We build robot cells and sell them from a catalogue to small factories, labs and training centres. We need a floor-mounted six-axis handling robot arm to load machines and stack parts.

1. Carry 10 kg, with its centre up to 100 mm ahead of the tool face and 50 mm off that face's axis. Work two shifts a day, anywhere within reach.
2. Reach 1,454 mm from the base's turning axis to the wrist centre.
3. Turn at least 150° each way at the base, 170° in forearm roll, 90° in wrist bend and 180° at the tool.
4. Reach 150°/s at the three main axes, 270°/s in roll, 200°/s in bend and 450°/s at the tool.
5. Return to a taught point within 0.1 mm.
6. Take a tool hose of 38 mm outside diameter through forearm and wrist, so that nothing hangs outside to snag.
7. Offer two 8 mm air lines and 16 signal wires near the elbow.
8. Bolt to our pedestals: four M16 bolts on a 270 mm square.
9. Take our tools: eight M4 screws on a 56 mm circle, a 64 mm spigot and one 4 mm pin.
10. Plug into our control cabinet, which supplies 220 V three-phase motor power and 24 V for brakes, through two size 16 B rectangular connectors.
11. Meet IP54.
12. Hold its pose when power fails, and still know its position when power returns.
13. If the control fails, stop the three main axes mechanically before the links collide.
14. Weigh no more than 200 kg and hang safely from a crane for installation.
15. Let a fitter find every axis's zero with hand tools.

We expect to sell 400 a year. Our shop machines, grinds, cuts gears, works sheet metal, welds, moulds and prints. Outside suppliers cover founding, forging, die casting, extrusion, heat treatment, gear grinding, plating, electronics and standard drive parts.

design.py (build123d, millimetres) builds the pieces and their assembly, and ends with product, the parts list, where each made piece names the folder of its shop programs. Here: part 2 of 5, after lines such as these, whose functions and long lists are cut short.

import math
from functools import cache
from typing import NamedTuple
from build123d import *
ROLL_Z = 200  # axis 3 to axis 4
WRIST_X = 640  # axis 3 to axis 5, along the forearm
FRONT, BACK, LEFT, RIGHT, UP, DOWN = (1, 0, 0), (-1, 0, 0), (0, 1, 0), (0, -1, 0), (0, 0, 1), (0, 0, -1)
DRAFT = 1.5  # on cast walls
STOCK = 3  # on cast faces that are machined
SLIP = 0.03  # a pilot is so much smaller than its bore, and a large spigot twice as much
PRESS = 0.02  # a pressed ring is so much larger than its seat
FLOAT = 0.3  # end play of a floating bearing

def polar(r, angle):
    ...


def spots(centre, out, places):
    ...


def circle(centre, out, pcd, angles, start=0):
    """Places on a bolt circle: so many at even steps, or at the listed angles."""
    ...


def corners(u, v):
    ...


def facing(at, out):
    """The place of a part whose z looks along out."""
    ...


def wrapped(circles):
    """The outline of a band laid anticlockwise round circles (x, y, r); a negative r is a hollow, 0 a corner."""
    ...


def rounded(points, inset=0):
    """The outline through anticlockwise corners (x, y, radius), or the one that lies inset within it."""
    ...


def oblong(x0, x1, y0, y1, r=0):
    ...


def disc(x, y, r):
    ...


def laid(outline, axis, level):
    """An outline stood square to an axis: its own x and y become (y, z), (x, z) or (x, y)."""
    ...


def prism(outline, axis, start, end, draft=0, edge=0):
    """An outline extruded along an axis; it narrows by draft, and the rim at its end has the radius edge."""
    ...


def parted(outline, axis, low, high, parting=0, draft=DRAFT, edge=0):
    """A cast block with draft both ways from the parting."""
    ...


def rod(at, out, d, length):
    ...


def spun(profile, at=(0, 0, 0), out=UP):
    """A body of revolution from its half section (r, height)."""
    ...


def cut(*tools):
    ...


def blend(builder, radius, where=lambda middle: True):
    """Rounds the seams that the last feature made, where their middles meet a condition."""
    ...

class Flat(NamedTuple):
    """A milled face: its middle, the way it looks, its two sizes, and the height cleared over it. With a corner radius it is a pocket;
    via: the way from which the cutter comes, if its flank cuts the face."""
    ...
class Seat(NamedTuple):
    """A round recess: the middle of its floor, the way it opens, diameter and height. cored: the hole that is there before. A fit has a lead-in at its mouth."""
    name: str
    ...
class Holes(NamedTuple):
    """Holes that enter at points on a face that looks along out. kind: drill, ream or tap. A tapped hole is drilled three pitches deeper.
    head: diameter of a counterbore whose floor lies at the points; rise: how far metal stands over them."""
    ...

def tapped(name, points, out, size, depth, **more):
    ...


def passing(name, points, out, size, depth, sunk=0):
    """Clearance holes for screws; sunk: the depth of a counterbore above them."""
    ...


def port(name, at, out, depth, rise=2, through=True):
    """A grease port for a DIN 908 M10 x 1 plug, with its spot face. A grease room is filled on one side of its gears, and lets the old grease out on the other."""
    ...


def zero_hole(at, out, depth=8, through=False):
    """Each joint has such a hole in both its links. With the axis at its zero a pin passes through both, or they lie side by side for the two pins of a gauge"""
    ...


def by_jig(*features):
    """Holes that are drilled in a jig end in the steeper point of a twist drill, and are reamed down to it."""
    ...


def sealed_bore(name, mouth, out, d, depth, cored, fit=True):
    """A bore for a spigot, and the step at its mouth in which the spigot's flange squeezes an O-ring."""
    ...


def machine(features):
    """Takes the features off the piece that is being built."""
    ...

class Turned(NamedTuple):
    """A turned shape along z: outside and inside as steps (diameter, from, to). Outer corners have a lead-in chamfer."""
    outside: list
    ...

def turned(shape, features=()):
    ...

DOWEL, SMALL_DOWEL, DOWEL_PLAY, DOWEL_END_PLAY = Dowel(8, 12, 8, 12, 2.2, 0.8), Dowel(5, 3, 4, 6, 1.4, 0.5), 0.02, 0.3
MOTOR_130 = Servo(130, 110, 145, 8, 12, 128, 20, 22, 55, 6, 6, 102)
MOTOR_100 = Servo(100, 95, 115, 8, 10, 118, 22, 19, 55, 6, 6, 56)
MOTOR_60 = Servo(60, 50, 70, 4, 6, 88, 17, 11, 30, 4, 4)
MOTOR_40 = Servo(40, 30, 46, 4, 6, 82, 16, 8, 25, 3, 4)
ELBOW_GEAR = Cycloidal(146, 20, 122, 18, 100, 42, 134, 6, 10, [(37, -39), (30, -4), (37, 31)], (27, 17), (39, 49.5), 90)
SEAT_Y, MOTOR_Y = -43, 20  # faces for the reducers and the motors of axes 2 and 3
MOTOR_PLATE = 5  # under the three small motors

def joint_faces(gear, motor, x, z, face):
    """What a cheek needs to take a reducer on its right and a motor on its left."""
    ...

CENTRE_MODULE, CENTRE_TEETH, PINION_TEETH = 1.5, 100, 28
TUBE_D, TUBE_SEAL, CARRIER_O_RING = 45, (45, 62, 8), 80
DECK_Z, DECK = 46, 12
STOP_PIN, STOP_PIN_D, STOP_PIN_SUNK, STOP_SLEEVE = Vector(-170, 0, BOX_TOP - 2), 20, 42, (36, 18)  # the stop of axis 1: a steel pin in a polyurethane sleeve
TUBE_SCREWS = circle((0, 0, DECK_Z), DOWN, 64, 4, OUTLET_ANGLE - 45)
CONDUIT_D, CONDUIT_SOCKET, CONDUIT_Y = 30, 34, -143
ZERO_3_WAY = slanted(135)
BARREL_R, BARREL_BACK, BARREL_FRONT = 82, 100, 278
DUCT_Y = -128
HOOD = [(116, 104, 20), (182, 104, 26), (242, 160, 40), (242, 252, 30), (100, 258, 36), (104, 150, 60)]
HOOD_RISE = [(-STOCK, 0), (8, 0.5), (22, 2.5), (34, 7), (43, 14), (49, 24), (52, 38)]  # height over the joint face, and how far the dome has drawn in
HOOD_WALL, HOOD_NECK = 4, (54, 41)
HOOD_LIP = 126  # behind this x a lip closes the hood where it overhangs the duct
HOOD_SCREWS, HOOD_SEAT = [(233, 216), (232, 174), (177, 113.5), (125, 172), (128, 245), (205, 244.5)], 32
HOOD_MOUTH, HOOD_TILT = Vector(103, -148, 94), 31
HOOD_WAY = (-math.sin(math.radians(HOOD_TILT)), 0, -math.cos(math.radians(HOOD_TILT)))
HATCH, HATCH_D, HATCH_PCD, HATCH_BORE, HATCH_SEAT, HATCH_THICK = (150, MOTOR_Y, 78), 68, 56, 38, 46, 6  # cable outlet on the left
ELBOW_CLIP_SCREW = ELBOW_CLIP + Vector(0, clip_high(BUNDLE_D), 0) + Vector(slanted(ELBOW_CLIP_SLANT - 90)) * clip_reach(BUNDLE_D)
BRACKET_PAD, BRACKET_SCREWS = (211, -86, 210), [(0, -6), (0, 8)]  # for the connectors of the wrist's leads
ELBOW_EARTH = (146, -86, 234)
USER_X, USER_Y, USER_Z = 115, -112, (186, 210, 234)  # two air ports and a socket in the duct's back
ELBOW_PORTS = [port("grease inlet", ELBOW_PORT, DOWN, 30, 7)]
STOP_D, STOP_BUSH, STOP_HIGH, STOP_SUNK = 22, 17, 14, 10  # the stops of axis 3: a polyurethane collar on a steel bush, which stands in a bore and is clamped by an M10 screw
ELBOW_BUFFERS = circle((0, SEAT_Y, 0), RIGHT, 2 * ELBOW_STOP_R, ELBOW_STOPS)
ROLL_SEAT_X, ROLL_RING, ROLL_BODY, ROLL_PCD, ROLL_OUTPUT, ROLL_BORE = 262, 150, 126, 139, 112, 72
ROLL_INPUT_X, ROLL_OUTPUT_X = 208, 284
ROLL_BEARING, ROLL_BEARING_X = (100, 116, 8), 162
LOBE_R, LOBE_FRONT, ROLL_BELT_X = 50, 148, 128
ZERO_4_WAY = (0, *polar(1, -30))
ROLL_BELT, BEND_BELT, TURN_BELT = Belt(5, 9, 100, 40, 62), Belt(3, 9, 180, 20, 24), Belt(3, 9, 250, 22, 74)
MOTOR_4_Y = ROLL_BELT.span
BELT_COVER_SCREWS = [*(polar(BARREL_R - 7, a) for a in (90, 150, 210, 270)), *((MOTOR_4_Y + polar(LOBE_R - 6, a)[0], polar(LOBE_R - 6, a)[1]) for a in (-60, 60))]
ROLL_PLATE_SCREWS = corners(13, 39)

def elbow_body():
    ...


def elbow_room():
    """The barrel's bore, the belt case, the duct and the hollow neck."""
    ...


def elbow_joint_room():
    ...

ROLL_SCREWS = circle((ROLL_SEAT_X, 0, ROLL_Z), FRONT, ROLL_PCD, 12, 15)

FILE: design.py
ELBOW_CUTS = [
    Seat("motor face", (0, MOTOR_Y, 0), LEFT, MOTOR_100.pcd + 26, STOCK + 1, MOTOR_100.spigot - 14),
    *joint_faces(ELBOW_GEAR, MOTOR_100, 0, 0, 158),
    *(Seat("seat of a stop", tuple(p), RIGHT, STOP_D + 2, 4) for p in ELBOW_BUFFERS),
    *(Seat("bore of a stop", (p.X, p.Y + STOP_SUNK, p.Z), RIGHT, STOP_BUSH, STOP_SUNK, fit=True) for p in ELBOW_BUFFERS),
    tapped("stop screws", [p + Vector(0, STOP_SUNK, 0) for p in ELBOW_BUFFERS], RIGHT, 10, 19),
    Flat("cover face", (178, DUCT_Y, 178), RIGHT, (140, 170), STOCK + 1),
    tapped("cover screws", spots((0, DUCT_Y, 0), RIGHT, HOOD_SCREWS), RIGHT, 4, 10),
    Flat("front face", (BARREL_FRONT, 0, ROLL_Z), FRONT, (170, 170), STOCK + 1),
    Seat("room for the reducer's flange", (ROLL_SEAT_X, 0, ROLL_Z), FRONT, ROLL_RING + 2, BARREL_FRONT - ROLL_SEAT_X, 120),
    Seat("reducer bore", (232, 0, ROLL_Z), FRONT, ROLL_BODY, ROLL_SEAT_X - 232, 120, fit=True),
    tapped("reducer screws", ROLL_SCREWS, FRONT, 5, 12),
    Seat("bearing seat", (ROLL_BEARING_X - FLOAT, 0, ROLL_Z), FRONT, ROLL_BEARING[1] + SLIP, 10 + FLOAT, 108, fit=True),  # the outer ring slides
    Flat("back face", (BARREL_BACK, 43, ROLL_Z), BACK, (260, 170), STOCK + 1),
    tapped("belt cover screws", spots((BARREL_BACK, 0, ROLL_Z), BACK, BELT_COVER_SCREWS), BACK, 4, 9),
    Flat("motor plate face", (LOBE_FRONT, MOTOR_4_Y + 9, ROLL_Z), FRONT, (88, 132), 18, via=LEFT),
    tapped("motor plate screws", spots((LOBE_FRONT, MOTOR_4_Y, ROLL_Z), FRONT, ROLL_PLATE_SCREWS), FRONT, 4, 11),
    Seat("hatch face", HATCH, LEFT, HATCH_D + 4, STOCK + 1, HATCH_BORE),
    Seat("grommet seat", (HATCH[0], HATCH[1] - HATCH_THICK + 1, HATCH[2]), LEFT, HATCH_SEAT, HATCH_THICK - 1, HATCH_BORE),
    tapped("hatch screws", circle(HATCH, LEFT, HATCH_PCD, 3, 30), LEFT, 4, 10, through=True),
    Flat("pad for the bracket", BRACKET_PAD, RIGHT, (30, 40), 3, 7),
    tapped("clip screw", [ELBOW_CLIP_SCREW], RIGHT, 6, 12),
    Seat("earth pad", ELBOW_EARTH, RIGHT, 13, 3),
    tapped("user ports", [Vector(USER_X + 3, USER_Y, z) for z in USER_Z], BACK, 12, 15, through=True, head=20, rise=6, fine=1),
    *ELBOW_PORTS,
    tapped("accessory screws", spots((183, 0, ROLL_Z + BARREL_R + 12), UP, corners(13, 18)), UP, 6, 10, head=12, rise=3),
]
ELBOW_HOLES = by_jig(
    tapped("bracket screws", spots(BRACKET_PAD, RIGHT, BRACKET_SCREWS), RIGHT, 4, 7),
    tapped("earth screw", [Vector(ELBOW_EARTH)], RIGHT, 4, 7),
    zero_hole(Vector(0, -12, 0) + Vector(ZERO_3_WAY) * 81, ZERO_3_WAY),
    zero_hole(Vector(250, 0, ROLL_Z) + Vector(ZERO_4_WAY) * (BARREL_R - 1), ZERO_4_WAY),
)


def make_elbow_housing():
    with BuildPart() as elbow:
        add(elbow_body())
        cut(elbow_room())
        cut(elbow_joint_room())
        machine(ELBOW_CUTS + ELBOW_HOLES)
    return elbow.part


def dome(wall):
    rows = [(h - wall * (k > 1) * k / 6, inset + wall) for k, (h, inset) in enumerate(HOOD_RISE)]
    return Solid.make_loft([laid(rounded(HOOD, inset + 0.01), "y", DUCT_Y - h + bool(wall and h < 0)).outer_wire() for h, inset in rows])


@cache
def hood_body():
    wide, high = HOOD_NECK[0] / 2, HOOD_MOUTH.Y - DUCT_Y + HOOD_NECK[1]
    with BuildPart() as body:
        add(dome(0))
        section = rounded([(-high, -wide + 1.5, 19), (HOOD_NECK[1] - high + STOCK, -wide, 0), (HOOD_NECK[1] - high + STOCK, wide, 0), (-high, wide - 1.5, 19)])
        neck = prism(section, "z", 2, -62) - prism(oblong(-60, 60, -40, 40), "z", 0, 10).rotate(Axis.Y, -DRAFT)
        add(neck.moved(facing(HOOD_MOUTH, HOOD_WAY)))
        blend(body, 20, lambda middle: middle.Y < DUCT_Y)
    return body.part


def hood_room():
    ribs = [wrapped([(x, z, 6), (x + polar(24, a)[0], z + polar(24, a)[1], 8)]) for (x, z), a in zip(HOOD_SCREWS, (0, -15, -70, 180, 90, 90))]
    lip = prism(oblong(90, HOOD_LIP, 90, 270), "y", DUCT_Y + 5, DUCT_Y - HOOD_WALL - 1)
    return dome(HOOD_WALL + 1).cut(lip, *(prism(rib, "y", DUCT_Y + 5, -190, -DRAFT) for rib in ribs))


HOOD_CUTS = [
    Flat("joint face", (162, DUCT_Y, 168), LEFT, (180, 190), STOCK + 1),
    passing("screws", spots((0, DUCT_Y - HOOD_SEAT, 0), RIGHT, HOOD_SCREWS), RIGHT, 4, HOOD_SEAT + 1, sunk=22),
    Holes("conduit socket", [HOOD_MOUTH], HOOD_WAY, CONDUIT_SOCKET, 58, through=True, rise=2),
]


def make_elbow_cover():
    with BuildPart() as cover:
        add(hood_body())
        cut(hood_room())
        machine(HOOD_CUTS)
    return cover.part


# ---------------------------------------------------------------- forearm
ROOT_X, ROOT_WALL = 280, 296
TIP_R, FORK_GAP, FORK_WALL, FORK_Y, COVER_Y = 58, 63, 70, 82, 94
BEAM = [(WRIST_X, 0, TIP_R), (385, 43, 60), (325, 59, 44), (299, -6, 18), (312, -8, 16), (400, -88, -96)]
BEAM_SCREWS = [(690, -12), (608, 57), (513, 75), (414, 93), (301, 87), (287, 36), (307, -18), (390, 14), (488, -8), (590, -39)]
MOTOR_SEAT_Y = 58
MOTOR_5 = (WRIST_X - polar(BEND_BELT.span, 14)[0], polar(BEND_BELT.span, 14)[1])
MOTOR_6 = (WRIST_X - polar(TURN_BELT.span, 12.5)[0], polar(TURN_BELT.span, 12.5)[1])
MOTOR_PLATES = {-1: (MOTOR_5, MOTOR_40, [(-29, 0), (29, 0)]), 1: (MOTOR_6, MOTOR_60, [(-39, -4), (39, -4)])}  # by side: place, motor and screws
BEND_PILOT, BEND_PCD, CAP_SPIGOT, CAP_PCD = 36, 52, 44, 80
GUIDE_BOSS, FORK_PAD = Vector(477, -70, -16), oblong(474, 492, -8, 20, 3)  # a boss under the right beam takes a hose guide; a pad stands inside the left one
# within the forearm
TUNNEL_TOP, CABLE_BORE, LEAD_SLOT = 30, 71, (330, 42)  # the slot, by its front and half its width, takes the leads up to the motors
PLUG_WINDOWS = {-1: (301, 337, 46, 81), 1: (414, 443, 41, 75)}  # by side: under the covers, they lay the plugs of the opposite motor open
FOREARM_PCD, ZERO_5 = 96, (50, 12)
FOREARM_SCREWS = circle((ROOT_WALL, 0, 0), FRONT, FOREARM_PCD, 8, 22.5)
DRIVER_HOLES, DRIVER_D = [Vector(452, p.Y, p.Z) for p in FOREARM_SCREWS if p.Z > TUNNEL_TOP], 14  # in line with the two top screws
LINER_SCREWS = [(-46, 0), (46, 0)]
ROLL_DOWEL, BEND_DOWEL = (0, -FOREARM_PCD / 2), polar(BEND_PCD / 2, 90)


def beam(inset=0):
    return wrapped([(x, z, r - inset) for x, z, r in BEAM])


def beam_pocket(start, end):
    """The belt's room in a beam or its cover, round the screw bosses."""
    pocket = prism(beam(5.5), "y", start, end, 2)
    return pocket.cut(*(prism(disc(x, z, 5.5), "y", start, end + math.copysign(1, end - start), -2) for x, z in [*BEAM_SCREWS, (WRIST_X + ZERO_5[0], ZERO_5[1])]))


@cache
def forearm_body():
    with BuildPart() as body:
        add(parted(beam(-2), "y", -FORK_Y - STOCK, FORK_Y + STOCK))
        root = rounded([(ROOT_X - STOCK, -90, 0), (318, -90, 0), (322, -35, 70), (385, 2, 70), (500, -18, 0), (500, 45, 0), (ROOT_X - STOCK, 90, 0)])
        add(rod((ROOT_X - STOCK, 0, 0), FRONT, 2 * BARREL_R - 2, 230) & parted(root, "y", -90, 90))
        add(prism(oblong(GUIDE_BOSS.X - 8, GUIDE_BOSS.X + 8, GUIDE_BOSS.Z, GUIDE_BOSS.Z + 12, 2), "y", 0, GUIDE_BOSS.Y - 7, 0.5, 1))
        for side in (1, -1):
            cut(beam_pocket(side * (FORK_Y + STOCK), side * (FORK_WALL + 2)))
    return body.part


@cache
def fork_room():
    """The gap between the beams, the tunnel for a tool's cable and the room of the two motors."""
    with BuildPart() as room:
        add(prism(rounded([(-56, -57, 52), (56, -57, 52), (56, TUNNEL_TOP, 8), (-56, TUNNEL_TOP, 8)]), "x", ROOT_WALL + 2, 480))
        add(prism(rounded([(345, -55.5, 0), (440, -FORK_GAP + 1, 60), (720, -FORK_GAP - 1, 0), (720, FORK_GAP + 1, 0), (440, FORK_GAP - 1, 60), (345, 55.5, 0)]), "z", -110, 12))
        add(prism(oblong(452, 730, -FORK_GAP - 1.5, FORK_GAP + 1.5, 30), "z", -110, 120))
        cut(*(spun([(0, 0), (35, 0), (39, 5), (0, 5)], (WRIST_X, side * (FORK_GAP - 2), 0), (0, side, 0)) for side in (1, -1)))
        cut(prism(FORK_PAD, "y", FORK_GAP + 3, FORK_GAP - 6, 3))
        add(rod((ROOT_X - 15, 0, 0), FRONT, 58, 40))
        add(prism(rounded([(ROOT_WALL + 1.8, 34.5, 4), (445, 34.5, 4), (445, 86, 8), (388, 99, 30), (ROOT_WALL + 1.8, 99, 32)]), "y", -50, 50))
        add(prism(oblong(ROOT_WALL + 2.5, LEAD_SLOT[0], -LEAD_SLOT[1], LEAD_SLOT[1], 4), "z", 20, 40))
        add([prism(oblong(*window, 6), "y", side * 45, side * (FORK_Y + 14)) for side, window in PLUG_WINDOWS.items()])
        add([rod(p + Vector(5, 0, 0), BACK, DRIVER_D, 16) for p in DRIVER_HOLES])
        for side, ((x, z), motor, _) in MOTOR_PLATES.items():
            half = motor.frame / 2
            add(prism(oblong(x - half - 3, x + half + 3, z - half - 1.5, z + half + 1.5, 5), "y", side * 45, side * (FORK_Y + 14)))
    return room.part


FOREARM_CUTS = [
    Seat("root face", (ROOT_X, 0, 0), BACK, 2 * BARREL_R + 4, STOCK + 1, 58),
    Seat("output seat", (ROLL_OUTPUT_X, 0, 0), BACK, ROLL_OUTPUT, ROLL_OUTPUT_X - ROOT_X, 58, fit=True),
    Seat("cable bore", (ROOT_WALL + 3, 0, 0), BACK, CABLE_BORE, ROOT_WALL + 3 - ROLL_OUTPUT_X, 58),
    passing("output screws", [p - Vector(ROOT_WALL - ROLL_OUTPUT_X, 0, 0) for p in FOREARM_SCREWS], BACK, 6, ROOT_WALL - ROLL_OUTPUT_X + 3),
    tapped("liner screws", spots((ROLL_OUTPUT_X, 0, 0), BACK, LINER_SCREWS), BACK, 4, ROOT_WALL - ROLL_OUTPUT_X + 2, through=True),
    Holes("roll dowel", spots((ROLL_OUTPUT_X, 0, 0), BACK, [ROLL_DOWEL]), BACK, SMALL_DOWEL.shank_d, ROOT_WALL - ROLL_OUTPUT_X + 3, "ream", through=True),
    Holes("bend dowel", spots((WRIST_X, -FORK_WALL, 0), RIGHT, [BEND_DOWEL]), RIGHT, SMALL_DOWEL.shank_d, 10, "ream", through=True),
    zero_hole((WRIST_X + ZERO_5[0], FORK_Y, ZERO_5[1]), LEFT, FORK_Y - FORK_GAP + 2, True),
    passing("bend output screws", circle((WRIST_X, -FORK_WALL, 0), RIGHT, BEND_PCD, 6), RIGHT, 4, 10),
    Seat("cap bore", (WRIST_X, FORK_GAP - 3, 0), LEFT, CAP_SPIGOT, FORK_WALL - FORK_GAP + 3, fit=True),
    tapped("cap screws", circle((WRIST_X, FORK_WALL, 0), LEFT, CAP_PCD, 4, 30), LEFT, 4, 8, through=True),
]
for side, ((x, z), motor, screws) in MOTOR_PLATES.items():
    out, deep = (0, side, 0), FORK_WALL + 3 - MOTOR_SEAT_Y
    FOREARM_CUTS[:0] = [
        Flat("cover face", (488, side * FORK_Y, 22), out, (430, 174), STOCK + 1),
        Seat("floor at the tip", (WRIST_X, side * FORK_WALL, 0), out, CAP_PCD + (10 if side > 0 else -14), 3),
        Flat("motor plate seat", (x, side * MOTOR_SEAT_Y, z), out, (motor.frame + 6, motor.frame + 3), deep, 5),
        Flat("seat of its ears", (x, side * MOTOR_SEAT_Y, z + screws[0][1]), out, (2 * screws[1][0] + 21, 26), deep, 5),
        tapped("motor plate screws", spots((x, side * MOTOR_SEAT_Y, z), out, screws), out, 4, 10, through=True),
        tapped("cover screws", spots((0, side * FORK_Y, 0), out, BEAM_SCREWS), out, 4, 7.5),
        Flat("inner face", (WRIST_X, side * FORK_GAP, 0), (0, -side, 0), (80, 80), 18, via=FRONT),
    ]
FOREARM_TOOLING = Holes("tooling holes", spots((0, FORK_Y, 0), LEFT, [(403, 46), (403, 68), (348, 82), (352, 48)]), LEFT, 6.6, 2 * FORK_Y, through=True)  # under the covers
PILOT_BORE = Seat("pilot bore", (WRIST_X, -FORK_WALL - 1, 0), LEFT, BEND_PILOT, FORK_WALL - FORK_GAP + 4)  # bored in line with the cap's
BACK_FACE = Seat("seat for the screw heads", (ROOT_WALL, 0, 0), FRONT, 110, 3)  # cut from behind, through the cable bore
FOREARM_HOLES = by_jig(zero_hole(Vector(ROOT_X + 8, 0, 0) + Vector(ZERO_4_WAY) * (BARREL_R - 2), ZERO_4_WAY), tapped("guide screw", [GUIDE_BOSS + Vector(0, 0.5, 0.5)], DOWN, 4, 6, rise=1))


def make_forearm():
    with BuildPart() as forearm:
        add(forearm_body())
        cut(fork_room())
        machine([*FOREARM_CUTS, FOREARM_TOOLING, PILOT_BORE, BACK_FACE, *FOREARM_HOLES])
    return forearm.part


LINER_BORE, LINER_D, LINER_BACK, LINER_WALL = 50, 55, 88, 3
LINER_SLEEVE_D, LINER_COLLAR = 6, (9, 1)  # steel sleeves in its ears take the force of the screws
# On each side of axis 4 the four leads of motors 5 and 6 lie in the slots of a collar, and a cable tie round it grips them
WAVE_LANES, TIE, TIE_HEAD, TIE_BITE = {"power 6": 74, "encoder 6": 90, "encoder 5": 106, "power 5": 122}, (3.6, 1.2), (6.4, 6.2, 4.6), 0.3


class Collar(NamedTuple):
    r: float
    start: float
    end: float

    def lane(self, name):
        """The radius at which a lead lies."""
        return self.r + TIE_BITE - LINES[name] / 2

    def notch(self):
        """The outline of the room for the tie's head."""
        return oblong(-TIE_HEAD[0] / 2 - 0.5, TIE_HEAD[0] / 2 + 0.5, -self.r - 1, TIE_HEAD[2] - self.r - 0.5)


REAR_COLLAR, FRONT_COLLAR = Collar(35.3, 120, 129), Collar(32.7, ROLL_OUTPUT_X + 2, ROOT_WALL)
GUARD_X, GUARD_R, GUARD_WALL, GUARD_POSTS, GUARD_SKIRT = 117, 56.5, 2.5, [polar(48, a) for a in (30, 210, 300)], 16
GUARD_HOOKS, HOOK, GUARD_SLOT, GUARD_RIB = (52, 144, 225, 315), 2, 6, 4  # hooks keep the tie on its collar; half a slot and a rib, in degrees
GUARD_WINDOW, GUARD_SLIT = 13, 6  # the leads pass its disc in one window, into which they are laid with their plugs on, through a slit from the rim
INSERT = (5, 8)


def sector(inner, outer, start, end):
    arcs = [Edge.make_three_point_arc(*(polar(r, a) for a in (start, (start + end) / 2, end))) for r in (inner, outer)]
    return Face(Wire([*arcs, *(Edge.make_line(arcs[0] @ t, arcs[1] @ t) for t in (0, 1))]))


def hook_windows():
    """Under each hook the disc is open, so that the guard leaves its mould without slides."""
    r = REAR_COLLAR.r
    return [prism(oblong(r - 1, r + HOOK + 1.5, -4, 4), "x", GUARD_X, REAR_COLLAR.end - HOOK, 3).rotate(Axis.X, angle) for angle in GUARD_HOOKS]


def make_lead_guard():
    """It stands on the belt cover. Its disc and skirt shut belt and pulley off from the leads, and its collar holds them before the roll sleeve's mouth."""
    (r, start, end), t, bore, lanes = REAR_COLLAR, GUARD_WALL, LINER_D / 2 + 1, WAVE_LANES.values()
    slots = [sector(REAR_COLLAR.lane(name) - LINES[name] / 2, r + t, angle - GUARD_SLOT, angle + GUARD_SLOT) for name, angle in WAVE_LANES.items()]
    floor = min(REAR_COLLAR.lane(name) - LINES[name] / 2 for name in WAVE_LANES)
    ways = [sector(floor, floor + GUARD_WINDOW, min(lanes) - GUARD_SLOT, max(lanes) + GUARD_SLOT),
            oblong(r + t, GUARD_R + 1, -GUARD_SLIT / 2, GUARD_SLIT / 2).rotate(Axis.Z, min(lanes))]
    with BuildPart() as guard:
        add(spun([(bore, GUARD_X), (GUARD_R, GUARD_X), (GUARD_R, start), (r + 0.05, start), (r - 0.05, end), (r - t + 0.1, end), (r - t, start), (bore, start)], out=FRONT))
        add(prism(sector(bore, r - 1, min(lanes) - GUARD_SLOT - GUARD_RIB, max(lanes) + GUARD_SLOT + GUARD_RIB), "x", start, end, 0.6))
        add(prism(sector(GUARD_R - t, GUARD_R, 90, 270), "x", start, start + GUARD_SKIRT, 1))
        add([prism(oblong(r - 1.5, r + HOOK, -3, 3), "x", end - HOOK, end).rotate(Axis.X, angle) for angle in GUARD_HOOKS])
        add([prism(disc(*at, INSERT[0] + 0.3), "x", GUARD_X, BARREL_BACK, 1) for at in GUARD_POSTS])
        cut(*hook_windows(), *(prism(way, "x", start, GUARD_X) for way in ways), *(prism(room, "x", start, end, -0.6) for room in (*slots, REAR_COLLAR.notch())))
        cut(*(prism(disc(*at, INSERT[0] / 2), "x", BARREL_BACK, BARREL_BACK + INSERT[1] + 1, 0.6) for at in GUARD_POSTS))
        cut(*(prism(disc(*at, INSERT[0] / 2), "x", start, BARREL_BACK + INSERT[1] + 3, 1) for at in GUARD_POSTS))
    return guard.part


def make_cable_liner():
    """The tool's hose runs inside it, the leads of motors 5 and 6 outside. Its hood leads them up to the motors, and closes their slot."""
    r, t, top, front = CABLE_BORE / 2 + 2, LINER_WALL, TUNNEL_TOP - 0.5, LEAD_SLOT[0] + LINER_WALL
    with BuildPart() as liner:
        add(rod((ROOT_WALL, 0, 0), FRONT, 2 * r, t))
        add(prism(wrapped([(y, z, 6) for y, z in LINER_SCREWS]), "x", ROOT_WALL, ROOT_WALL + t))
        add(prism(oblong(-r, r, 11, top, 2), "x", ROOT_WALL, front))
        add(prism(oblong(-LEAD_SLOT[1] - 4, LEAD_SLOT[1] + 4, top - t, top), "x", ROOT_WALL, front))
        cut(prism(oblong(t - r, r - t, 11 + t, r + 1, 2), "x", ROOT_WALL, front - t) - rod((0, 0, 0), FRONT, LINER_D, front))
        add(spun([(0, LINER_BACK), (LINER_D / 2 - 1, LINER_BACK), (LINER_D / 2, LINER_BACK + 1.5), (LINER_D / 2, ROOT_WALL + t), (0, ROOT_WALL + t)], out=FRONT))
        slots = [wrapped([(*polar(FRONT_COLLAR.lane(name) + out, angle), LINES[name] / 2 + 0.1) for out in (0, 0.7)]) for name, angle in WAVE_LANES.items()]
        add(prism((disc(0, 0, FRONT_COLLAR.r) - slots).face(), "x", FRONT_COLLAR.start, FRONT_COLLAR.end))
        cut(prism(FRONT_COLLAR.notch(), "x", FRONT_COLLAR.start + 1, FRONT_COLLAR.end - 1))
        cut(rod((0, 0, 0), FRONT, LINER_BORE, front))
        machine([Holes("sleeves", spots((ROOT_WALL + t, 0, 0), FRONT, LINER_SCREWS), FRONT, LINER_SLEEVE_D + 0.3, t, through=True)])
    return liner.part


def cover_body(side):
    return prism(beam(), "y", side * (FORK_Y - STOCK), side * COVER_Y, 2, 4)


def cover_room(side):
    return beam_pocket(side * (FORK_Y - STOCK), side * (COVER_Y - 3.5))


def cover_cuts(side):
    return [
        Flat("joint face", (488, side * FORK_Y, 22), (0, -side, 0), (430, 174), STOCK + 1),
        passing("screws", spots((0, side * (FORK_Y + 6), 0), LEFT, BEAM_SCREWS), (0, side, 0), 4, 6, sunk=7),
    ]


def forearm_cover(side):
    with BuildPart() as cover:
        add(cover_body(side))
        cut(cover_room(side))
        machine(cover_cuts(side))
    return cover.part


def make_right_forearm_cover():
    return forearm_cover(-1)


def make_left_forearm_cover():
    return forearm_cover(1)


# ---------------------------------------------------------------- wrist
RING_R, RING_TOP, RING_Z = 58, -45, -78
EAR_R, EAR_Y, EAR_IN = 55, 58, -27
GEAR_EAR_R, GEAR_EAR_Y, GEAR_EAR_IN = 44, 59, 21
RETAINER_SCREWS = corners(48, 45)
RETAINER = [(55, 52, 7), (0, 62, 90), (-55, 52, 7), (-65, 0, 90), (-55, -52, 7), (0, -62, 90), (55, -52, 7), (65, 0, 90)]
# the wrist's gearing
BEND_SEAT_Y, BEND_BODY, BEND_RING, BEND_RING_PCD = -50, 70, 90, 80
PIVOT_BEARING, FLANGE_BEARING = (40, 52, 7), (70, 100, 13)
BEVEL_BEARING, NEEDLE_BEARING = (8, 22, 7), (12, 16, 10)  # 608 and HK1210
RING_MODULE, RING_TEETH, RING_PINION_TEETH, RING_SHIFT = 0.8, 88, 17, 0.4
# The play holds with the eccentric sleeve in its middle, so that the gears go in freely; the sleeve then takes it down to 0.03.
MESH_PLAY, RING_PINION_CROWN = 0.07, 0.006  # both gears are ground on their flanks after hardening; the pinion's crown takes up the bending of its shaft, and is not drawn
PINION_Y = RING_MODULE * (RING_TEETH + RING_PINION_TEETH) / 2
UPPER_BEARING_Z, LOWER_BEARING_Z, FLANGE_BEARING_Z = 28, -50.5, -80
PINION_BORE, ECCENTRIC, SLEEVE_TOP, SLEEVE_FLAT = 19, -0.3, -29, 7.8
SLEEVE_SCREWS = spots((-34, PINION_Y, -34), BACK, [(-3.3, 0), (3.3, 0)])  # from the ear's back, which is open between the beams, they rock the sleeve by its flat, and lock each other
GEAR_ROOM_D, GEAR_ROOM_Y, GEAR_ROOM_Z, UPPER_SEAL, LOWER_SEAL = 46, 24, -51, (50, 58, 4), (90, 100, 5)
PINION_CAP_D, PINION_CAP_WIDE, PINION_CAP_SCREWS = 44, 32, [(-17.5, 0), (17.5, 0)]
PINION_CAP_FACE = GEAR_EAR_R - 0.1  # the cap bears on the outer ring of the 608, not on the housing
RETAINER_FACE = RING_Z + 0.2  # the retainer bears on the split outer ring of the bearing, not on the housing
PORT_BOSS = 11.5
WRIST_PORTS = [port("grease port", (GEAR_EAR_R - 2, 33, 0), FRONT, 21, 8), port("grease port", (RING_R - 2, -18, -58), FRONT, 20, 8)]


@cache
def wrist_body():
    bottom = RING_Z - STOCK
    front = rounded([(-63, bottom, 0), (63, bottom, 0), (63, 60, 0), (GEAR_EAR_IN, 60, 0), (GEAR_EAR_IN, RING_TOP + 1, 5), (EAR_IN, RING_TOP + 1, 5), (EAR_IN, 60, 0), (-63, 60, 0)])
    with BuildPart() as body:
        add(prism(wrapped([(0, 0, EAR_R), (-14, -58, 12), (14, -58, 12)]), "y", EAR_IN + 2, -EAR_Y - 0.5, 0, 3))
        add(prism(wrapped([(0, 0, GEAR_EAR_R), (-12, -58, 12), (12, -58, 12)]), "y", GEAR_EAR_IN - 2, GEAR_EAR_Y + STOCK, 0, 3))
        add(parted(oblong(GEAR_EAR_IN + 4, GEAR_EAR_Y + 1, 30, GEAR_EAR_R + STOCK, 2), "x", -PINION_CAP_D / 2 - 1, PINION_CAP_D / 2 + 1))  # boss for the cap
        add(parted(oblong(-EAR_Y - 0.3, GEAR_EAR_Y + STOCK - 0.2, bottom, 60), "x", -70, 70, draft=1), mode=Mode.INTERSECT)
        add(prism(disc(0, 0, RING_R), "z", bottom - 2, RING_TOP + 2, 0, 9))
        add(prism(rounded(RETAINER, 0.5), "z", bottom - 2, RING_Z + 14, 0, 4) & parted(oblong(-70, 70, bottom - 9, RING_Z + 13.6), "x", -70, 70, draft=1))
        add([prism(disc(p.Y, p.Z, PORT_BOSS), "x", 0, RING_R + 0.5, DRAFT, 1) for p in WRIST_PORTS[1].points])
        add(parted(front, "x", -70, 70, draft=1), mode=Mode.INTERSECT)
    return body.part


@cache
def wrist_room():
    with BuildPart() as room:
        add(spun([(0, -110), (46, -110), (47, RING_Z + 8), (40, RING_Z + 9), (39, GEAR_ROOM_Z - 3), (23, GEAR_ROOM_Z - 3), (22.5, RING_TOP + 2),
                  (GEAR_EAR_IN - 1, RING_TOP + 17), (0, RING_TOP + 17)]))  # the way for the tool's hose runs out in the ear's face
        add(spun([(0, 0), (BEND_BODY / 2 - 4, 0), (BEND_BODY / 2 - 3, 18), (BEND_RING / 2 - 3, 18), (BEND_RING / 2 - 3, 50), (0, 50)], (0, -35, 0), RIGHT))
        add(rod((0, 28, 0), LEFT, GEAR_ROOM_D - 6, 60))
    return room.part

WRIST_CUTS = [
    Flat("retainer face", (0, 0, RETAINER_FACE), DOWN, (134, 130), STOCK + 2),
    *sealed_bore("bearing seat", (0, 0, RING_Z), DOWN, FLANGE_BEARING[1], FLANGE_BEARING_Z + FLANGE_BEARING[2] - RING_Z, 78),
    Seat("gear room", (0, 0, GEAR_ROOM_Z), DOWN, 86, 16, 44),
    Seat("seal seat", (0, 0, GEAR_ROOM_Z + UPPER_SEAL[2]), DOWN, UPPER_SEAL[1], UPPER_SEAL[2], 44, fit=True),
    Seat("bore for the flange's neck", (0, 0, RING_TOP + 1.5), DOWN, UPPER_SEAL[0] + 2, 5, 44),
    Holes("grease way between the gear rooms", [Vector(-15, 31, GEAR_ROOM_Z)], DOWN, 6, 36, through=True),
    Flat("cap face", (0, PINION_Y, PINION_CAP_FACE), UP, (PINION_CAP_D + 8, 39), STOCK + 1),
    *sealed_bore("upper bearing seat", (0, PINION_Y, GEAR_EAR_R), UP, BEVEL_BEARING[1], GEAR_EAR_R - UPPER_BEARING_Z, 0),
    Holes("room for the pinion", [Vector(0, PINION_Y, UPPER_BEARING_Z)], UP, PINION_BORE - 2, UPPER_BEARING_Z - FLANGE_BEARING_Z - FLANGE_BEARING[2], point=180),
    Holes("sleeve bore", [Vector(ECCENTRIC, PINION_Y, UPPER_BEARING_Z)], UP, PINION_BORE, UPPER_BEARING_Z - LOWER_BEARING_Z - 1, "ream", point=180),
    tapped("cap screws", spots((0, PINION_Y, PINION_CAP_FACE), UP, PINION_CAP_SCREWS), UP, 4, 9),
    tapped("retainer screws", spots((0, 0, RETAINER_FACE), DOWN, RETAINER_SCREWS), DOWN, 5, 15, through=True),
    Seat("room for the reducer's flange", (0, BEND_SEAT_Y, 0), RIGHT, BEND_RING + 1, 10, BEND_BODY - 8),
    Seat("reducer bore", (0, BEND_SEAT_Y + 18, 0), RIGHT, BEND_BODY, 18, fit=True),
    tapped("reducer screws", circle((0, BEND_SEAT_Y, 0), RIGHT, BEND_RING_PCD, 8, 22.5), RIGHT, 4, 11),
    Flat("pivot face", (0, GEAR_EAR_Y, -16), LEFT, (96, 132), STOCK + 3),
    Seat("pivot bearing seat", (0, GEAR_EAR_Y - PIVOT_BEARING[2], 0), LEFT, PIVOT_BEARING[1] - PRESS, PIVOT_BEARING[2], GEAR_ROOM_D - 6, fit=True),
    Seat("bevel gear room", (0, GEAR_ROOM_Y, 0), LEFT, GEAR_ROOM_D + 1, GEAR_EAR_Y - PIVOT_BEARING[2] - GEAR_ROOM_Y + 1),
    zero_hole((ZERO_5[1], GEAR_EAR_Y, -ZERO_5[0]), LEFT, 6),
    *WRIST_PORTS,
]
WRIST_HOLES = by_jig(Holes("ways for a key", SLEEVE_SCREWS, BACK, 5, 12, rise=4), tapped("sleeve screws", [p + Vector(12, 0, 0) for p in SLEEVE_SCREWS], BACK, 4, 14, through=True))


def make_wrist_housing():
    with BuildPart() as wrist:
        add(wrist_body())
        cut(wrist_room())
        machine(WRIST_CUTS + WRIST_HOLES)
    return wrist.part


# ---------------------------------------------------------------- gears
class Gear(NamedTuple):
    """Involute teeth of 20 degrees; the first tooth lies on +x."""
    module: float
    teeth: float
    shift: float = 0
    thinned: float = 0  # if not by the usual 0.05 modules

    @property
    def backlash(self):
        return self.thinned or 0.05 * self.module

    @property
    def tip(self):
        return self.module * (self.teeth + 2 + 2 * self.shift)

    def flank(self):
        """Radius and half the tooth's angle at the root, and at the foot, middle and tip of the involute."""
        m, pitch, slope = self.module, self.module * self.teeth / 2, math.radians(20)
        base, root = pitch * math.cos(slope), pitch - m * (1.25 - self.shift)
        half = (m * (math.pi / 2 + 2 * self.shift * math.tan(slope)) - self.backlash) / (2 * pitch) + math.tan(slope) - slope
        foot = max(base, root + 0.3 * m)
        rolls = [(r, math.acos(base / r)) for r in (foot, (foot + self.tip / 2) / 2, self.tip / 2)]
        flank = [(r, math.degrees(half - math.tan(a) + a)) for r, a in rolls]
        return [(root, flank[0][1] + math.degrees(0.15 * m / root)), *flank]

    def outline(self):
        edges, step, flank = [], 360 / self.teeth, self.flank()
        for k in range(self.teeth):
            rise, fall = ([polar(r, k * step + side * a) for r, a in flank] for side in (-1, 1))
            edges += [Edge.make_line(*rise[:2]), Edge.make_three_point_arc(*rise[1:]), Edge.make_three_point_arc(rise[3], polar(self.tip / 2, k * step), fall[3]),
                      Edge.make_three_point_arc(*fall[:0:-1]), Edge.make_line(*fall[1::-1]), Edge.make_line(fall[0], polar(flank[0][0], (k + 1) * step - flank[0][1]))]
        return Face(Wire(edges))


def geared(blank, gear, start, end, features=()):
    with BuildPart() as piece:
        add(blank.solid())
        cut(prism(Face(disc(0, 0, gear.tip / 2 + 1).outer_wire(), [gear.outline().outer_wire()]), "z", start, end))
        machine(features)
    return piece.part


def keyway(bore, key, start, end):
    """A DIN 6885 keyway on +x."""
    return prism(oblong(0, keyway_top(bore, key), -key / 2, key / 2), "z", start, end)


def keyway_top(bore, key):
    return bore / 2 + {3: 1.4, 4: 1.8, 6: 2.8}[key]


def set_screw_hole(size, hub, bore, z):
    """A radial tapped hole on +y."""
    return tapped("set screw", [Vector(0, hub / 2, z)], LEFT, size, (hub - bore) / 2 + 1, through=True)


CENTRE_WHEEL, MOTOR_PINION = Gear(CENTRE_MODULE, CENTRE_TEETH), Gear(CENTRE_MODULE, PINION_TEETH)
CENTRE_Z, CENTRE_PILOT, CENTRE_PCD, CENTRE_WEB, CENTRE_FACE = 150, 60, 70, 8, 14
CENTRE_BLANK = Turned([(CENTRE_WHEEL.tip, 0, CENTRE_FACE)], [(CENTRE_PILOT, 0, CENTRE_WEB), (128, CENTRE_WEB, CENTRE_FACE)])
CENTRE_CUTS = [passing("screws", circle((0, 0, CENTRE_WEB), UP, CENTRE_PCD, 6), UP, 5, CENTRE_WEB)]
PINION_HUB, PINION_FACE = (34, 21, 39), (39, 57)  # along the motor's shaft, from its flange
PINION_BLANK = Turned([PINION_HUB, (MOTOR_PINION.tip, *PINION_FACE)], [(MOTOR_130.shaft, PINION_HUB[1], PINION_FACE[1])])
PINION_CUTS = [set_screw_hole(5, PINION_HUB[0], MOTOR_130.shaft, 29)]


def make_centre_wheel():
    return geared(CENTRE_BLANK, CENTRE_WHEEL, 0, CENTRE_FACE, CENTRE_CUTS)


def make_motor_pinion():
    with BuildPart() as pinion:
        add(geared(PINION_BLANK, MOTOR_PINION, *PINION_FACE, PINION_CUTS))
        cut(keyway(MOTOR_130.shaft, MOTOR_130.key, PINION_HUB[1], PINION_FACE[1]))
    return pinion.part


RING_GEAR, RING_PINION = Gear(RING_MODULE, RING_TEETH, -RING_SHIFT, MESH_PLAY / 2), Gear(RING_MODULE, RING_PINION_TEETH, RING_SHIFT, MESH_PLAY / 2)
CLAMP_Z, CLAMP_THICK, CLAMP_D = FLANGE_BEARING_Z + FLANGE_BEARING[2], 2.5, 78
RING_GEAR_Z, RING_FACE, RING_WEB, RING_PCD, RING_GEAR_SCREWS, RING_FIT = CLAMP_Z + CLAMP_THICK, 13, 9.5, 57, 12, 0.01  # bore and neck are both ground
RING_BLANK = Turned([(RING_GEAR.tip, 0, RING_FACE)], [(UPPER_SEAL[0] + RING_FIT, 0, RING_WEB), (RING_PCD + 6, RING_WEB, RING_FACE)], 0.3)
RING_CUTS = [passing("screws", circle((0, 0, RING_WEB), UP, RING_PCD, RING_GEAR_SCREWS), UP, 3, RING_WEB)]
SHAFT_D, WHEEL_BORE, WHEEL_FLAT = BEVEL_BEARING[0], 10, 4.2  # the flat is measured from the axis
PINION_TEETH_Z, WHEEL_SEAT_Z, WHEEL_FLAT_Z = (RING_GEAR_Z + 0.5, LOWER_BEARING_Z - 0.5), 8, 14
PINION_TOP = UPPER_BEARING_Z + BEVEL_BEARING[2] - 0.5
PINION_SHAFT = Turned([(RING_PINION.tip, *PINION_TEETH_Z), (NEEDLE_BEARING[0], PINION_TEETH_Z[1], WHEEL_SEAT_Z), (WHEEL_BORE + PRESS, WHEEL_SEAT_Z, UPPER_BEARING_Z - 0.5),
                       (SHAFT_D, UPPER_BEARING_Z - 0.5, PINION_TOP)], lead=0.2)
PINION_SHAFT_CUTS = [
    Flat("flat", (0, WHEEL_FLAT, (WHEEL_FLAT_Z + UPPER_BEARING_Z) / 2), LEFT, (12, UPPER_BEARING_Z - WHEEL_FLAT_Z), 1, via=UP),
    tapped("end screw", [Vector(0, 0, PINION_TOP)], UP, 4, 11),
]


def make_ring_gear():
    return geared(RING_BLANK, RING_GEAR, 0, RING_FACE, RING_CUTS)


def make_pinion_shaft():
    return geared(PINION_SHAFT, RING_PINION, *PINION_TEETH_Z, PINION_SHAFT_CUTS)


BEVEL_TEETH, BEVEL_MODULE, BEVEL_FACE, BEVEL_PLAY = (17, 34), 1, 6, 0.02  # a lapped pair
BEVEL_BORE, BEVEL_FLAT, BEVEL_BACK, BEVEL_TOE = 6, 2.4, 61, 12.4  # the pinion's back lies at y = BEVEL_BACK, its front so far from the apex


def bevel_gear(teeth, mate, hub, floor):
    """A straight bevel gear with its apex at the origin and its back toward +z; hub: its half section behind the teeth; floor: the recess within them."""
    cone, distance = math.atan2(teeth, mate), BEVEL_MODULE * math.hypot(teeth, mate) / 2
    spur, small = Gear(BEVEL_MODULE, teeth / math.cos(cone), thinned=BEVEL_PLAY / 2), 1 - BEVEL_FACE / distance
    flank = spur.flank()
    flank = [(flank[0][0] - 0.3, flank[0][1]), *flank[1:]]

    def on_back_cone(r, angle=0):
        u, v = polar(r, angle)
        return Vector(u * math.cos(cone), v, distance / math.cos(cone) - u * math.sin(cone))

    def section(f):
        rise, fall = ([on_back_cone(r, side * a) * f for r, a in flank] for side in (-1, 1))
        return Wire([Edge.make_line(*rise[:2]), Edge.make_three_point_arc(*rise[1:]), Edge.make_line(rise[3], fall[3]),
                     Edge.make_three_point_arc(*fall[:0:-1]), Edge.make_line(*fall[1::-1]), Edge.make_line(fall[0], rise[0])])

    tooth = Solid.make_loft([section(f) for f in (small + 0.004, 0.996)])
    root, rim = on_back_cone(flank[0][0] + 0.3), on_back_cone(flank[0][0] - 1.2)
    with BuildPart() as gear:
        add(spun([(0, floor), (small * rim.X - 0.3, floor), (small * rim.X, small * rim.Z), (small * root.X, small * root.Z), (root.X, root.Z), (rim.X, rim.Z), *hub(rim.Z)]))
        add([tooth.rotate(Axis.Z, 360 * k / teeth) for k in range(teeth)])
    return gear.part


def bevel_pinion(phase):
    """The flat of its bore lies on +y, the first tooth at the angle phase."""
    back = BEVEL_BACK - PINION_Y
    with BuildPart() as pinion:
        add(bevel_gear(*BEVEL_TEETH, lambda z: [(6, z + 0.2), (6, back), (0, back)], BEVEL_TOE).rotate(Axis.Z, phase))
        cut(rod((0, 0, 0), UP, BEVEL_BORE, back) - prism(oblong(-4, 4, BEVEL_FLAT + SLIP, 4), "z", 0, back - 2))
    return pinion.part


def make_bevel_wheel():
    with BuildPart() as wheel:
        hub = lambda z: [(13, z + 2), (8, z + 2), (8, UPPER_BEARING_Z - 1), (6, UPPER_BEARING_Z - 1), (6, UPPER_BEARING_Z), (0, UPPER_BEARING_Z)]
        add(bevel_gear(*BEVEL_TEETH[::-1], hub, WHEEL_SEAT_Z))
        cut(rod((0, 0, 0), UP, WHEEL_BORE, 30) - prism(oblong(-6, 6, WHEEL_FLAT + SLIP, 6), "z", WHEEL_FLAT_Z + 0.5, 30))
    return wheel.part


# ---------------------------------------------------------------- belts and pulleys
GROOVE = {3: (2, 1.25, 0.38), 5: (3, 2.1, 0.57)}  # HTD: width and depth of a groove, and the pitch line over the tips
BELT_Y, PULLEY_FACE = 81, 11  # the wrist belts' plane; width of the teeth
BELT_PLANES = {ROLL_BELT: LOBE_FRONT + MOTOR_PLATE - ROLL_BELT_X, BEND_BELT: BELT_Y - MOTOR_SEAT_Y, TURN_BELT: BELT_Y - MOTOR_SEAT_Y}  # from the motor's flange


def over_teeth(belt, teeth):
    return round(teeth * belt.pitch / math.pi - 2 * GROOVE[belt.pitch][2], 2)


def grooves(belt, teeth, start, end):
    """The grooves of a pulley; the first lies on +x."""
    width, depth, _ = GROOVE[belt.pitch]
    floor = over_teeth(belt, teeth) / 2 - depth + width / 2
    groove = prism(wrapped([(floor, 0, width / 2), (floor + depth, 0, width / 2)]), "z", start, end)
    return [groove.rotate(Axis.Z, 360 * k / teeth) for k in range(teeth)]


def belt_path(belt, s, h):
    """The point s along a belt, clockwise from the top of the motor's pulley, and h outside its pitch line."""
    (r1, r2), c = belt.radii, belt.span
    a = math.asin((r1 - r2) / c)
    run, wrap = c * math.cos(a), r2 * (math.pi - 2 * a)
    if s < run:
        return (r1 + h) * math.sin(a) + s * math.cos(a), (r1 + h) * math.cos(a) - s * math.sin(a)
    if s < run + wrap:
        t = math.pi / 2 - a - (s - run) / r2
        return c + (r2 + h) * math.cos(t), (r2 + h) * math.sin(t)
    s -= run + wrap
    if s < run:
        return c + (r2 + h) * math.sin(a) - s * math.cos(a), -(r2 + h) * math.cos(a) - s * math.sin(a)
    t = a - math.pi / 2 - (s - run) / r1
    return (r1 + h) * math.cos(t), (r1 + h) * math.sin(t)


def belt_phases(belt):
    """The angles at which a tooth of the belt lies on the motor's pulley and on the driven one."""
    x1, y1 = belt_path(belt, (belt.teeth - 0.5) * belt.pitch, 0)
    x2, y2 = belt_path(belt, (int(belt.span / belt.pitch) + 2.5) * belt.pitch, 0)
    return math.degrees(math.atan2(y1, x1)), math.degrees(math.atan2(y2, x2 - belt.span))


def toothed_belt(belt):
    width, depth, land = GROOVE[belt.pitch]
    tooth = [(-0.45 * width, 0), (-0.2 * width, 0.85 * depth), (0.2 * width, 0.85 * depth), (0.45 * width, 0)]
    inside = [belt_path(belt, (k + 0.5) * belt.pitch + u, -land - h) for k in range(belt.teeth) for u, h in tooth]
    back = wrapped([(x, 0, r + 0.25 * belt.pitch) for x, r in zip((0, belt.span), belt.radii)])
    with BuildPart() as loop:
        add(prism(Face(back.outer_wire(), [Wire.make_polygon(inside)]), "z", -belt.width / 2, belt.width / 2))
    return loop.part


def motor_pulley(belt, motor, hub, features=()):
    """A bought pulley with two flanges, keyed to a motor's shaft. z = 0 is the belt's plane on all pulleys."""
    d, face, back = over_teeth(belt, belt.small), PULLEY_FACE / 2, motor.shoulder + 0.5 * bool(features) - BELT_PLANES[belt]
    with BuildPart() as pulley:
        add(Turned([(hub, back, -face - 1), (d + 4, -face - 1, -face), (d, -face, face), (d + 4, face, face + 1)], [(motor.shaft + SLIP, back, face + 1)], 0).solid())
        cut(*grooves(belt, belt.small, -face, face), keyway(motor.shaft, motor.key, back, face + 1))
        machine(features)
    return pulley.part


def driven_pulley(belt, blank, features):
    with BuildPart() as pulley:
        add(blank.solid())
        cut(*grooves(belt, belt.large, -PULLEY_FACE / 2, PULLEY_FACE / 2))
        machine(features)
    return pulley.part


HUB_SCREW_Z = -12
PULLEY_5_SCREW, PULLEY_6_SCREW = set_screw_hole(4, 16, MOTOR_40.shaft, HUB_SCREW_Z), set_screw_hole(4, 19, MOTOR_60.shaft, HUB_SCREW_Z)
ROLL_INPUT_D, ROLL_INPUT_PCD = 90, 80
ROLL_JOINT_Z, ROLL_SHOULDER_Z = ROLL_BELT_X - ROLL_INPUT_X, ROLL_BELT_X - ROLL_BEARING_X - ROLL_BEARING[2]
ROLL_PULLEY = Turned(
    [(104, ROLL_JOINT_Z - 3, ROLL_SHOULDER_Z), (ROLL_BEARING[0] + PRESS / 2, ROLL_SHOULDER_Z, ROLL_SHOULDER_Z + 10), (99, ROLL_SHOULDER_Z + 10, -PULLEY_FACE / 2), (over_teeth(ROLL_BELT, ROLL_BELT.large), -PULLEY_FACE / 2, PULLEY_FACE / 2)],
    [(ROLL_INPUT_D + SLIP, ROLL_JOINT_Z - 3, ROLL_JOINT_Z), (ROLL_BORE, ROLL_JOINT_Z, ROLL_JOINT_Z + 8), (88, ROLL_JOINT_Z + 8, PULLEY_FACE / 2)])
ROLL_PULLEY_CUTS = [passing("screws", circle((0, 0, ROLL_JOINT_Z), DOWN, ROLL_INPUT_PCD, 6), DOWN, 4, 8)]
BEND_PLANE, BEND_INPUT_TOP, BEND_SPIGOT, BEND_FLAT = BELT_Y + BEND_SEAT_Y, 15, 10, 4.2  # from the seat of the reducer
BEND_JOINT_Z = BEND_INPUT_TOP - BEND_PLANE
BEND_PULLEY = Turned(
    [(BEND_SPIGOT - SLIP, BEND_JOINT_Z - 8, BEND_JOINT_Z), (16, BEND_JOINT_Z, -PULLEY_FACE / 2 - 2), (25, -PULLEY_FACE / 2 - 2, -PULLEY_FACE / 2), (over_teeth(BEND_BELT, BEND_BELT.large), -PULLEY_FACE / 2, PULLEY_FACE / 2)], lead=0.3)
BEND_PULLEY_CUTS = [
    passing("screw", [Vector(0, 0, 1)], UP, 4, 9 - BEND_JOINT_Z, sunk=PULLEY_FACE / 2 - 1),
    Flat("flat", (0, BEND_FLAT, BEND_JOINT_Z - 5), LEFT, (12, 8), 1, via=DOWN),
]
CAP_THICK = 3
SHIM = (14, 0.5)  # DIN 988, one at each bearing of the bevel shaft; the inner one is chosen to set the bevel gears' play, the outer one to take up the shaft's
BEVEL_SEAL = (SHAFT_D, 18, 4)  # between the bearings: the inner one runs in the gears' grease, the outer one is sealed
INNER_BEARING_Y = BEVEL_BACK + SHIM[1]
OUTER_BEARING_Y = INNER_BEARING_Y + BEVEL_BEARING[2] + BEVEL_SEAL[2] + 0.5
CAP_NOSE = OUTER_BEARING_Y + BEVEL_BEARING[2]
SHAFT_HEAD, TURN_PCD, TURN_SCREWS = (26, CAP_NOSE + SHIM[1], CAP_NOSE + SHIM[1] + 3), 20, 6  # the pulley is screwed to a head on the bevel shaft
TURN_RIM_Z, TURN_WEB_Z = -PULLEY_FACE / 2 - 1, SHAFT_HEAD[2] - BELT_Y
TURN_WEB = PULLEY_FACE / 2 - TURN_WEB_Z
TURN_PULLEY = Turned(
    [(73, TURN_RIM_Z, -PULLEY_FACE / 2), (over_teeth(TURN_BELT, TURN_BELT.large), -PULLEY_FACE / 2, PULLEY_FACE / 2)],
    [(32, TURN_RIM_Z, TURN_WEB_Z), (SHAFT_D + SLIP, TURN_WEB_Z, PULLEY_FACE / 2)], 0.3)
TURN_PULLEY_CUTS = [passing("screws", circle((0, 0, PULLEY_FACE / 2), UP, TURN_PCD, TURN_SCREWS), UP, 3, TURN_WEB)]


def make_roll_pulley():
    return driven_pulley(ROLL_BELT, ROLL_PULLEY, ROLL_PULLEY_CUTS)


def make_bend_pulley():
    return driven_pulley(BEND_BELT, BEND_PULLEY, BEND_PULLEY_CUTS)


def make_turn_pulley():
    return driven_pulley(TURN_BELT, TURN_PULLEY, TURN_PULLEY_CUTS)


# ---------------------------------------------------------------- other turned pieces
TUBE_TOP, TUBE_FLANGE, TUBE_BORE, TUBE_MOUTH = 194, 5, 39, 4
CABLE_TUBE = Turned([(76, DECK_Z - TUBE_FLANGE, DECK_Z), (TUBE_D - SLIP, DECK_Z, TUBE_TOP)], [(TUBE_BORE, DECK_Z - TUBE_FLANGE, TUBE_TOP)], 1)
CABLE_TUBE_CUTS = [passing("screws", [p - Vector(0, 0, TUBE_FLANGE) for p in TUBE_SCREWS], DOWN, 4, TUBE_FLANGE)._replace(sink=9)]
PIN_BLANK = Turned([(STOP_PIN_D + 2 * PRESS, -STOP_PIN_SUNK, STOP_SLEEVE[1]), (24, STOP_SLEEVE[1], STOP_SLEEVE[1] + 3)], lead=0.8)
SLEEVE_X, SLEEVE_BORE, SLEEVE_FLANGE = 143, 68, (80, 3)
ROLL_SLEEVE = Turned([(ROLL_BORE - 1, SLEEVE_X, ROLL_OUTPUT_X - SLEEVE_FLANGE[1]), (SLEEVE_FLANGE[0] - SLIP, ROLL_OUTPUT_X - SLEEVE_FLANGE[1], ROLL_OUTPUT_X)], [(SLEEVE_BORE, SLEEVE_X, ROLL_OUTPUT_X)])
GUIDE_D, GUIDE_PCD, GUIDE_FLANGE, GUIDE_SEAL = 60, 73, 8, (LINER_D, 63, 5)
GUIDE_BUSH = Turned([(GUIDE_D - 0.2, -3, 0), (82, 0, GUIDE_FLANGE)], [(LINER_D + 0.6, -3, GUIDE_FLANGE - GUIDE_SEAL[2]), (GUIDE_SEAL[1], GUIDE_FLANGE - GUIDE_SEAL[2], GUIDE_FLANGE)])  # it carries the liner's rear end
GUIDE_CUTS = [passing("screws", circle((0, 0, GUIDE_FLANGE), UP, GUIDE_PCD, 3, 60), UP, 3, GUIDE_FLANGE)]
PIVOT_SHIM = (43, 0.3)  # the cap bears through it on the pivot bearing, so that the bevel gears keep their play when the fork bends; it is chosen to spread the fork by 0.1
PIVOT_SHOULDER = GEAR_EAR_Y + PIVOT_SHIM[1]
PIVOT_CAP = Turned(
    [(PIVOT_BEARING[0], GEAR_EAR_Y - PIVOT_BEARING[2], PIVOT_SHOULDER), (CAP_SPIGOT - SLIP, PIVOT_SHOULDER, FORK_WALL), (CAP_PCD + 9, FORK_WALL, FORK_WALL + CAP_THICK), (30, FORK_WALL + CAP_THICK, CAP_NOSE)],
    [(36, GEAR_EAR_Y - PIVOT_BEARING[2], BEVEL_BACK), (BEVEL_BEARING[1] - PRESS / 2, BEVEL_BACK, INNER_BEARING_Y + BEVEL_BEARING[2]), (BEVEL_SEAL[1], INNER_BEARING_Y + BEVEL_BEARING[2], OUTER_BEARING_Y),
     (BEVEL_BEARING[1] - PRESS / 2, OUTER_BEARING_Y, CAP_NOSE)], 0.3)
PIVOT_CAP_CUTS = [passing("screws", circle((0, 0, FORK_WALL + CAP_THICK), UP, CAP_PCD, 4, -30), UP, 4, CAP_THICK)]
BEVEL_SHAFT = Turned([(BEVEL_BORE + PRESS, BEVEL_BACK - 6.5, BEVEL_BACK), (SHAFT_D, BEVEL_BACK, SHAFT_HEAD[1]), SHAFT_HEAD, (SHAFT_D, SHAFT_HEAD[2], SHAFT_HEAD[2] + TURN_WEB)], lead=0.3)
BEVEL_SHAFT_CUTS = [
    tapped("pulley screws", circle((0, 0, SHAFT_HEAD[2]), UP, TURN_PCD, TURN_SCREWS), UP, 3, SHAFT_HEAD[2] - SHAFT_HEAD[1] + 1.5, through=True),
    Flat("flat for the pinion", (0, BEVEL_FLAT, BEVEL_BACK - 5), LEFT, (12, 7), 1, via=DOWN),
]
NEEDLE_TOP = LOWER_BEARING_Z + NEEDLE_BEARING[2]
BEARING_SLEEVE = Turned([(PINION_BORE - 0.4, LOWER_BEARING_Z, LOWER_BEARING_Z + 1.5), (PINION_BORE - SLIP / 3, LOWER_BEARING_Z + 1.5, SLEEVE_TOP)], lead=0.2)  # it carries the needles off its own axis
BEARING_SLEEVE_CUTS = [
    Holes("way for the shaft", [Vector(-ECCENTRIC, 0, SLEEVE_TOP)], UP, NEEDLE_BEARING[0] + 1, SLEEVE_TOP - LOWER_BEARING_Z, through=True),
    Flat("flat", (-SLEEVE_FLAT, 0, SLEEVE_TOP - 3.5), BACK, (14, 9), 2, via=UP),
    Seat("needle bearing seat", (-ECCENTRIC, 0, NEEDLE_TOP), DOWN, NEEDLE_BEARING[1] - PRESS, NEEDLE_BEARING[2], NEEDLE_BEARING[0] + 1, fit=True),
]
UPPER_BEARING_TOP = UPPER_BEARING_Z + BEVEL_BEARING[2]
PINION_CAP = Turned([(BEVEL_BEARING[1] - SLIP, UPPER_BEARING_TOP, GEAR_EAR_R), (PINION_CAP_D, GEAR_EAR_R, GEAR_EAR_R + CAP_THICK)])
PINION_CAP_CUTS = [
    Seat("room for the end screw", (0, 0, UPPER_BEARING_TOP + 7), DOWN, 18.5, 7),
    *(Flat("flat", (0, side * PINION_CAP_WIDE / 2, GEAR_EAR_R + 1.5), (0, side, 0), (PINION_CAP_D, CAP_THICK + 1), 8, via=UP) for side in (1, -1)),
    passing("screws", spots((0, 0, GEAR_EAR_R + CAP_THICK), UP, PINION_CAP_SCREWS), UP, 4, CAP_THICK),
]
FLANGE_Z, FLANGE_SPIGOT, FLANGE_BORE, FLANGE_PCD, RETAINER_Z = -97, 64, 44, 56, -88
TOOL_FLANGE = Turned(
    [(FLANGE_SPIGOT, FLANGE_Z, RETAINER_Z), (LOWER_SEAL[0], RETAINER_Z, RETAINER_Z + 4.5), (CLAMP_D, RETAINER_Z + 4.5, FLANGE_BEARING_Z), (FLANGE_BEARING[0], FLANGE_BEARING_Z, CLAMP_Z - 0.2),
     (UPPER_SEAL[0], CLAMP_Z - 0.2, RING_TOP - 0.5)], [(FLANGE_BORE, FLANGE_Z, RING_TOP - 0.5)])
TOOL_FLANGE_CUTS = [
    tapped("tool screws", circle((0, 0, FLANGE_Z), DOWN, FLANGE_PCD, 8), DOWN, 4, 8),  # 8 x M4 on PCD 56
    Holes("tool pin", circle((0, 0, FLANGE_Z), DOWN, FLANGE_PCD, [22.5]), DOWN, 4, 6, "ream"),
    zero_hole((0, -36.5, RETAINER_Z), DOWN, 5),
]
TOOL_FLANGE_HOLES = by_jig(tapped("ring gear screws", circle((0, 0, CLAMP_Z - 0.2), UP, RING_PCD, RING_GEAR_SCREWS), UP, 3, 9))
RETAINER_HEAD_Z, RETAINER_BORE = RETAINER_Z + 5, 90
RETAINER_PLAY = 0.2  # the housing alone centres the bearing, and the retainer only clamps it
RETAINER_CUTS = [
    Seat("bearing seat", (0, 0, FLANGE_BEARING_Z), UP, FLANGE_BEARING[1] + RETAINER_PLAY, RING_Z - FLANGE_BEARING_Z, RETAINER_BORE - 3, fit=True),
    Seat("bore", (0, 0, RETAINER_Z - 0.5), UP, RETAINER_BORE, RING_Z - RETAINER_Z + 0.5, RETAINER_BORE - 3),
    Seat("seal seat", (0, 0, RETAINER_Z + LOWER_SEAL[2]), DOWN, LOWER_SEAL[1], LOWER_SEAL[2], RETAINER_BORE, fit=True),
    zero_hole((57, 0, RETAINER_Z), DOWN, 6),
    passing("screws", spots((0, 0, RETAINER_HEAD_Z), DOWN, RETAINER_SCREWS), DOWN, 5, RING_Z - RETAINER_HEAD_Z, sunk=RETAINER_HEAD_Z - RETAINER_Z),
]


def make_cable_tube():
    r, z, far = TUBE_BORE / 2, DECK_Z - TUBE_FLANGE, TUBE_MOUTH + 1
    with BuildPart() as tube:
        add(CABLE_TUBE.solid())
        with BuildSketch(Plane.XZ):  # the mouth is rounded for the loom
            add(rounded([(0, z - 1, 0), (r + far, z - 1, 0), (r + far, z, 0), (r, z, TUBE_MOUTH), (r, z + far, 0), (0, z + far, 0)]))
        revolve(axis=Axis.Z, mode=Mode.SUBTRACT)
        machine(CABLE_TUBE_CUTS)
    return tube.part


def make_stop_pin():
    return turned(PIN_BLANK)


def make_roll_sleeve():
    return turned(ROLL_SLEEVE)


def make_guide_bush():
    return turned(GUIDE_BUSH, GUIDE_CUTS)


def make_pivot_cap():
    return turned(PIVOT_CAP, PIVOT_CAP_CUTS)


def make_bevel_shaft():
    return turned(BEVEL_SHAFT, BEVEL_SHAFT_CUTS)


def make_bearing_sleeve():
    return turned(BEARING_SLEEVE, BEARING_SLEEVE_CUTS)
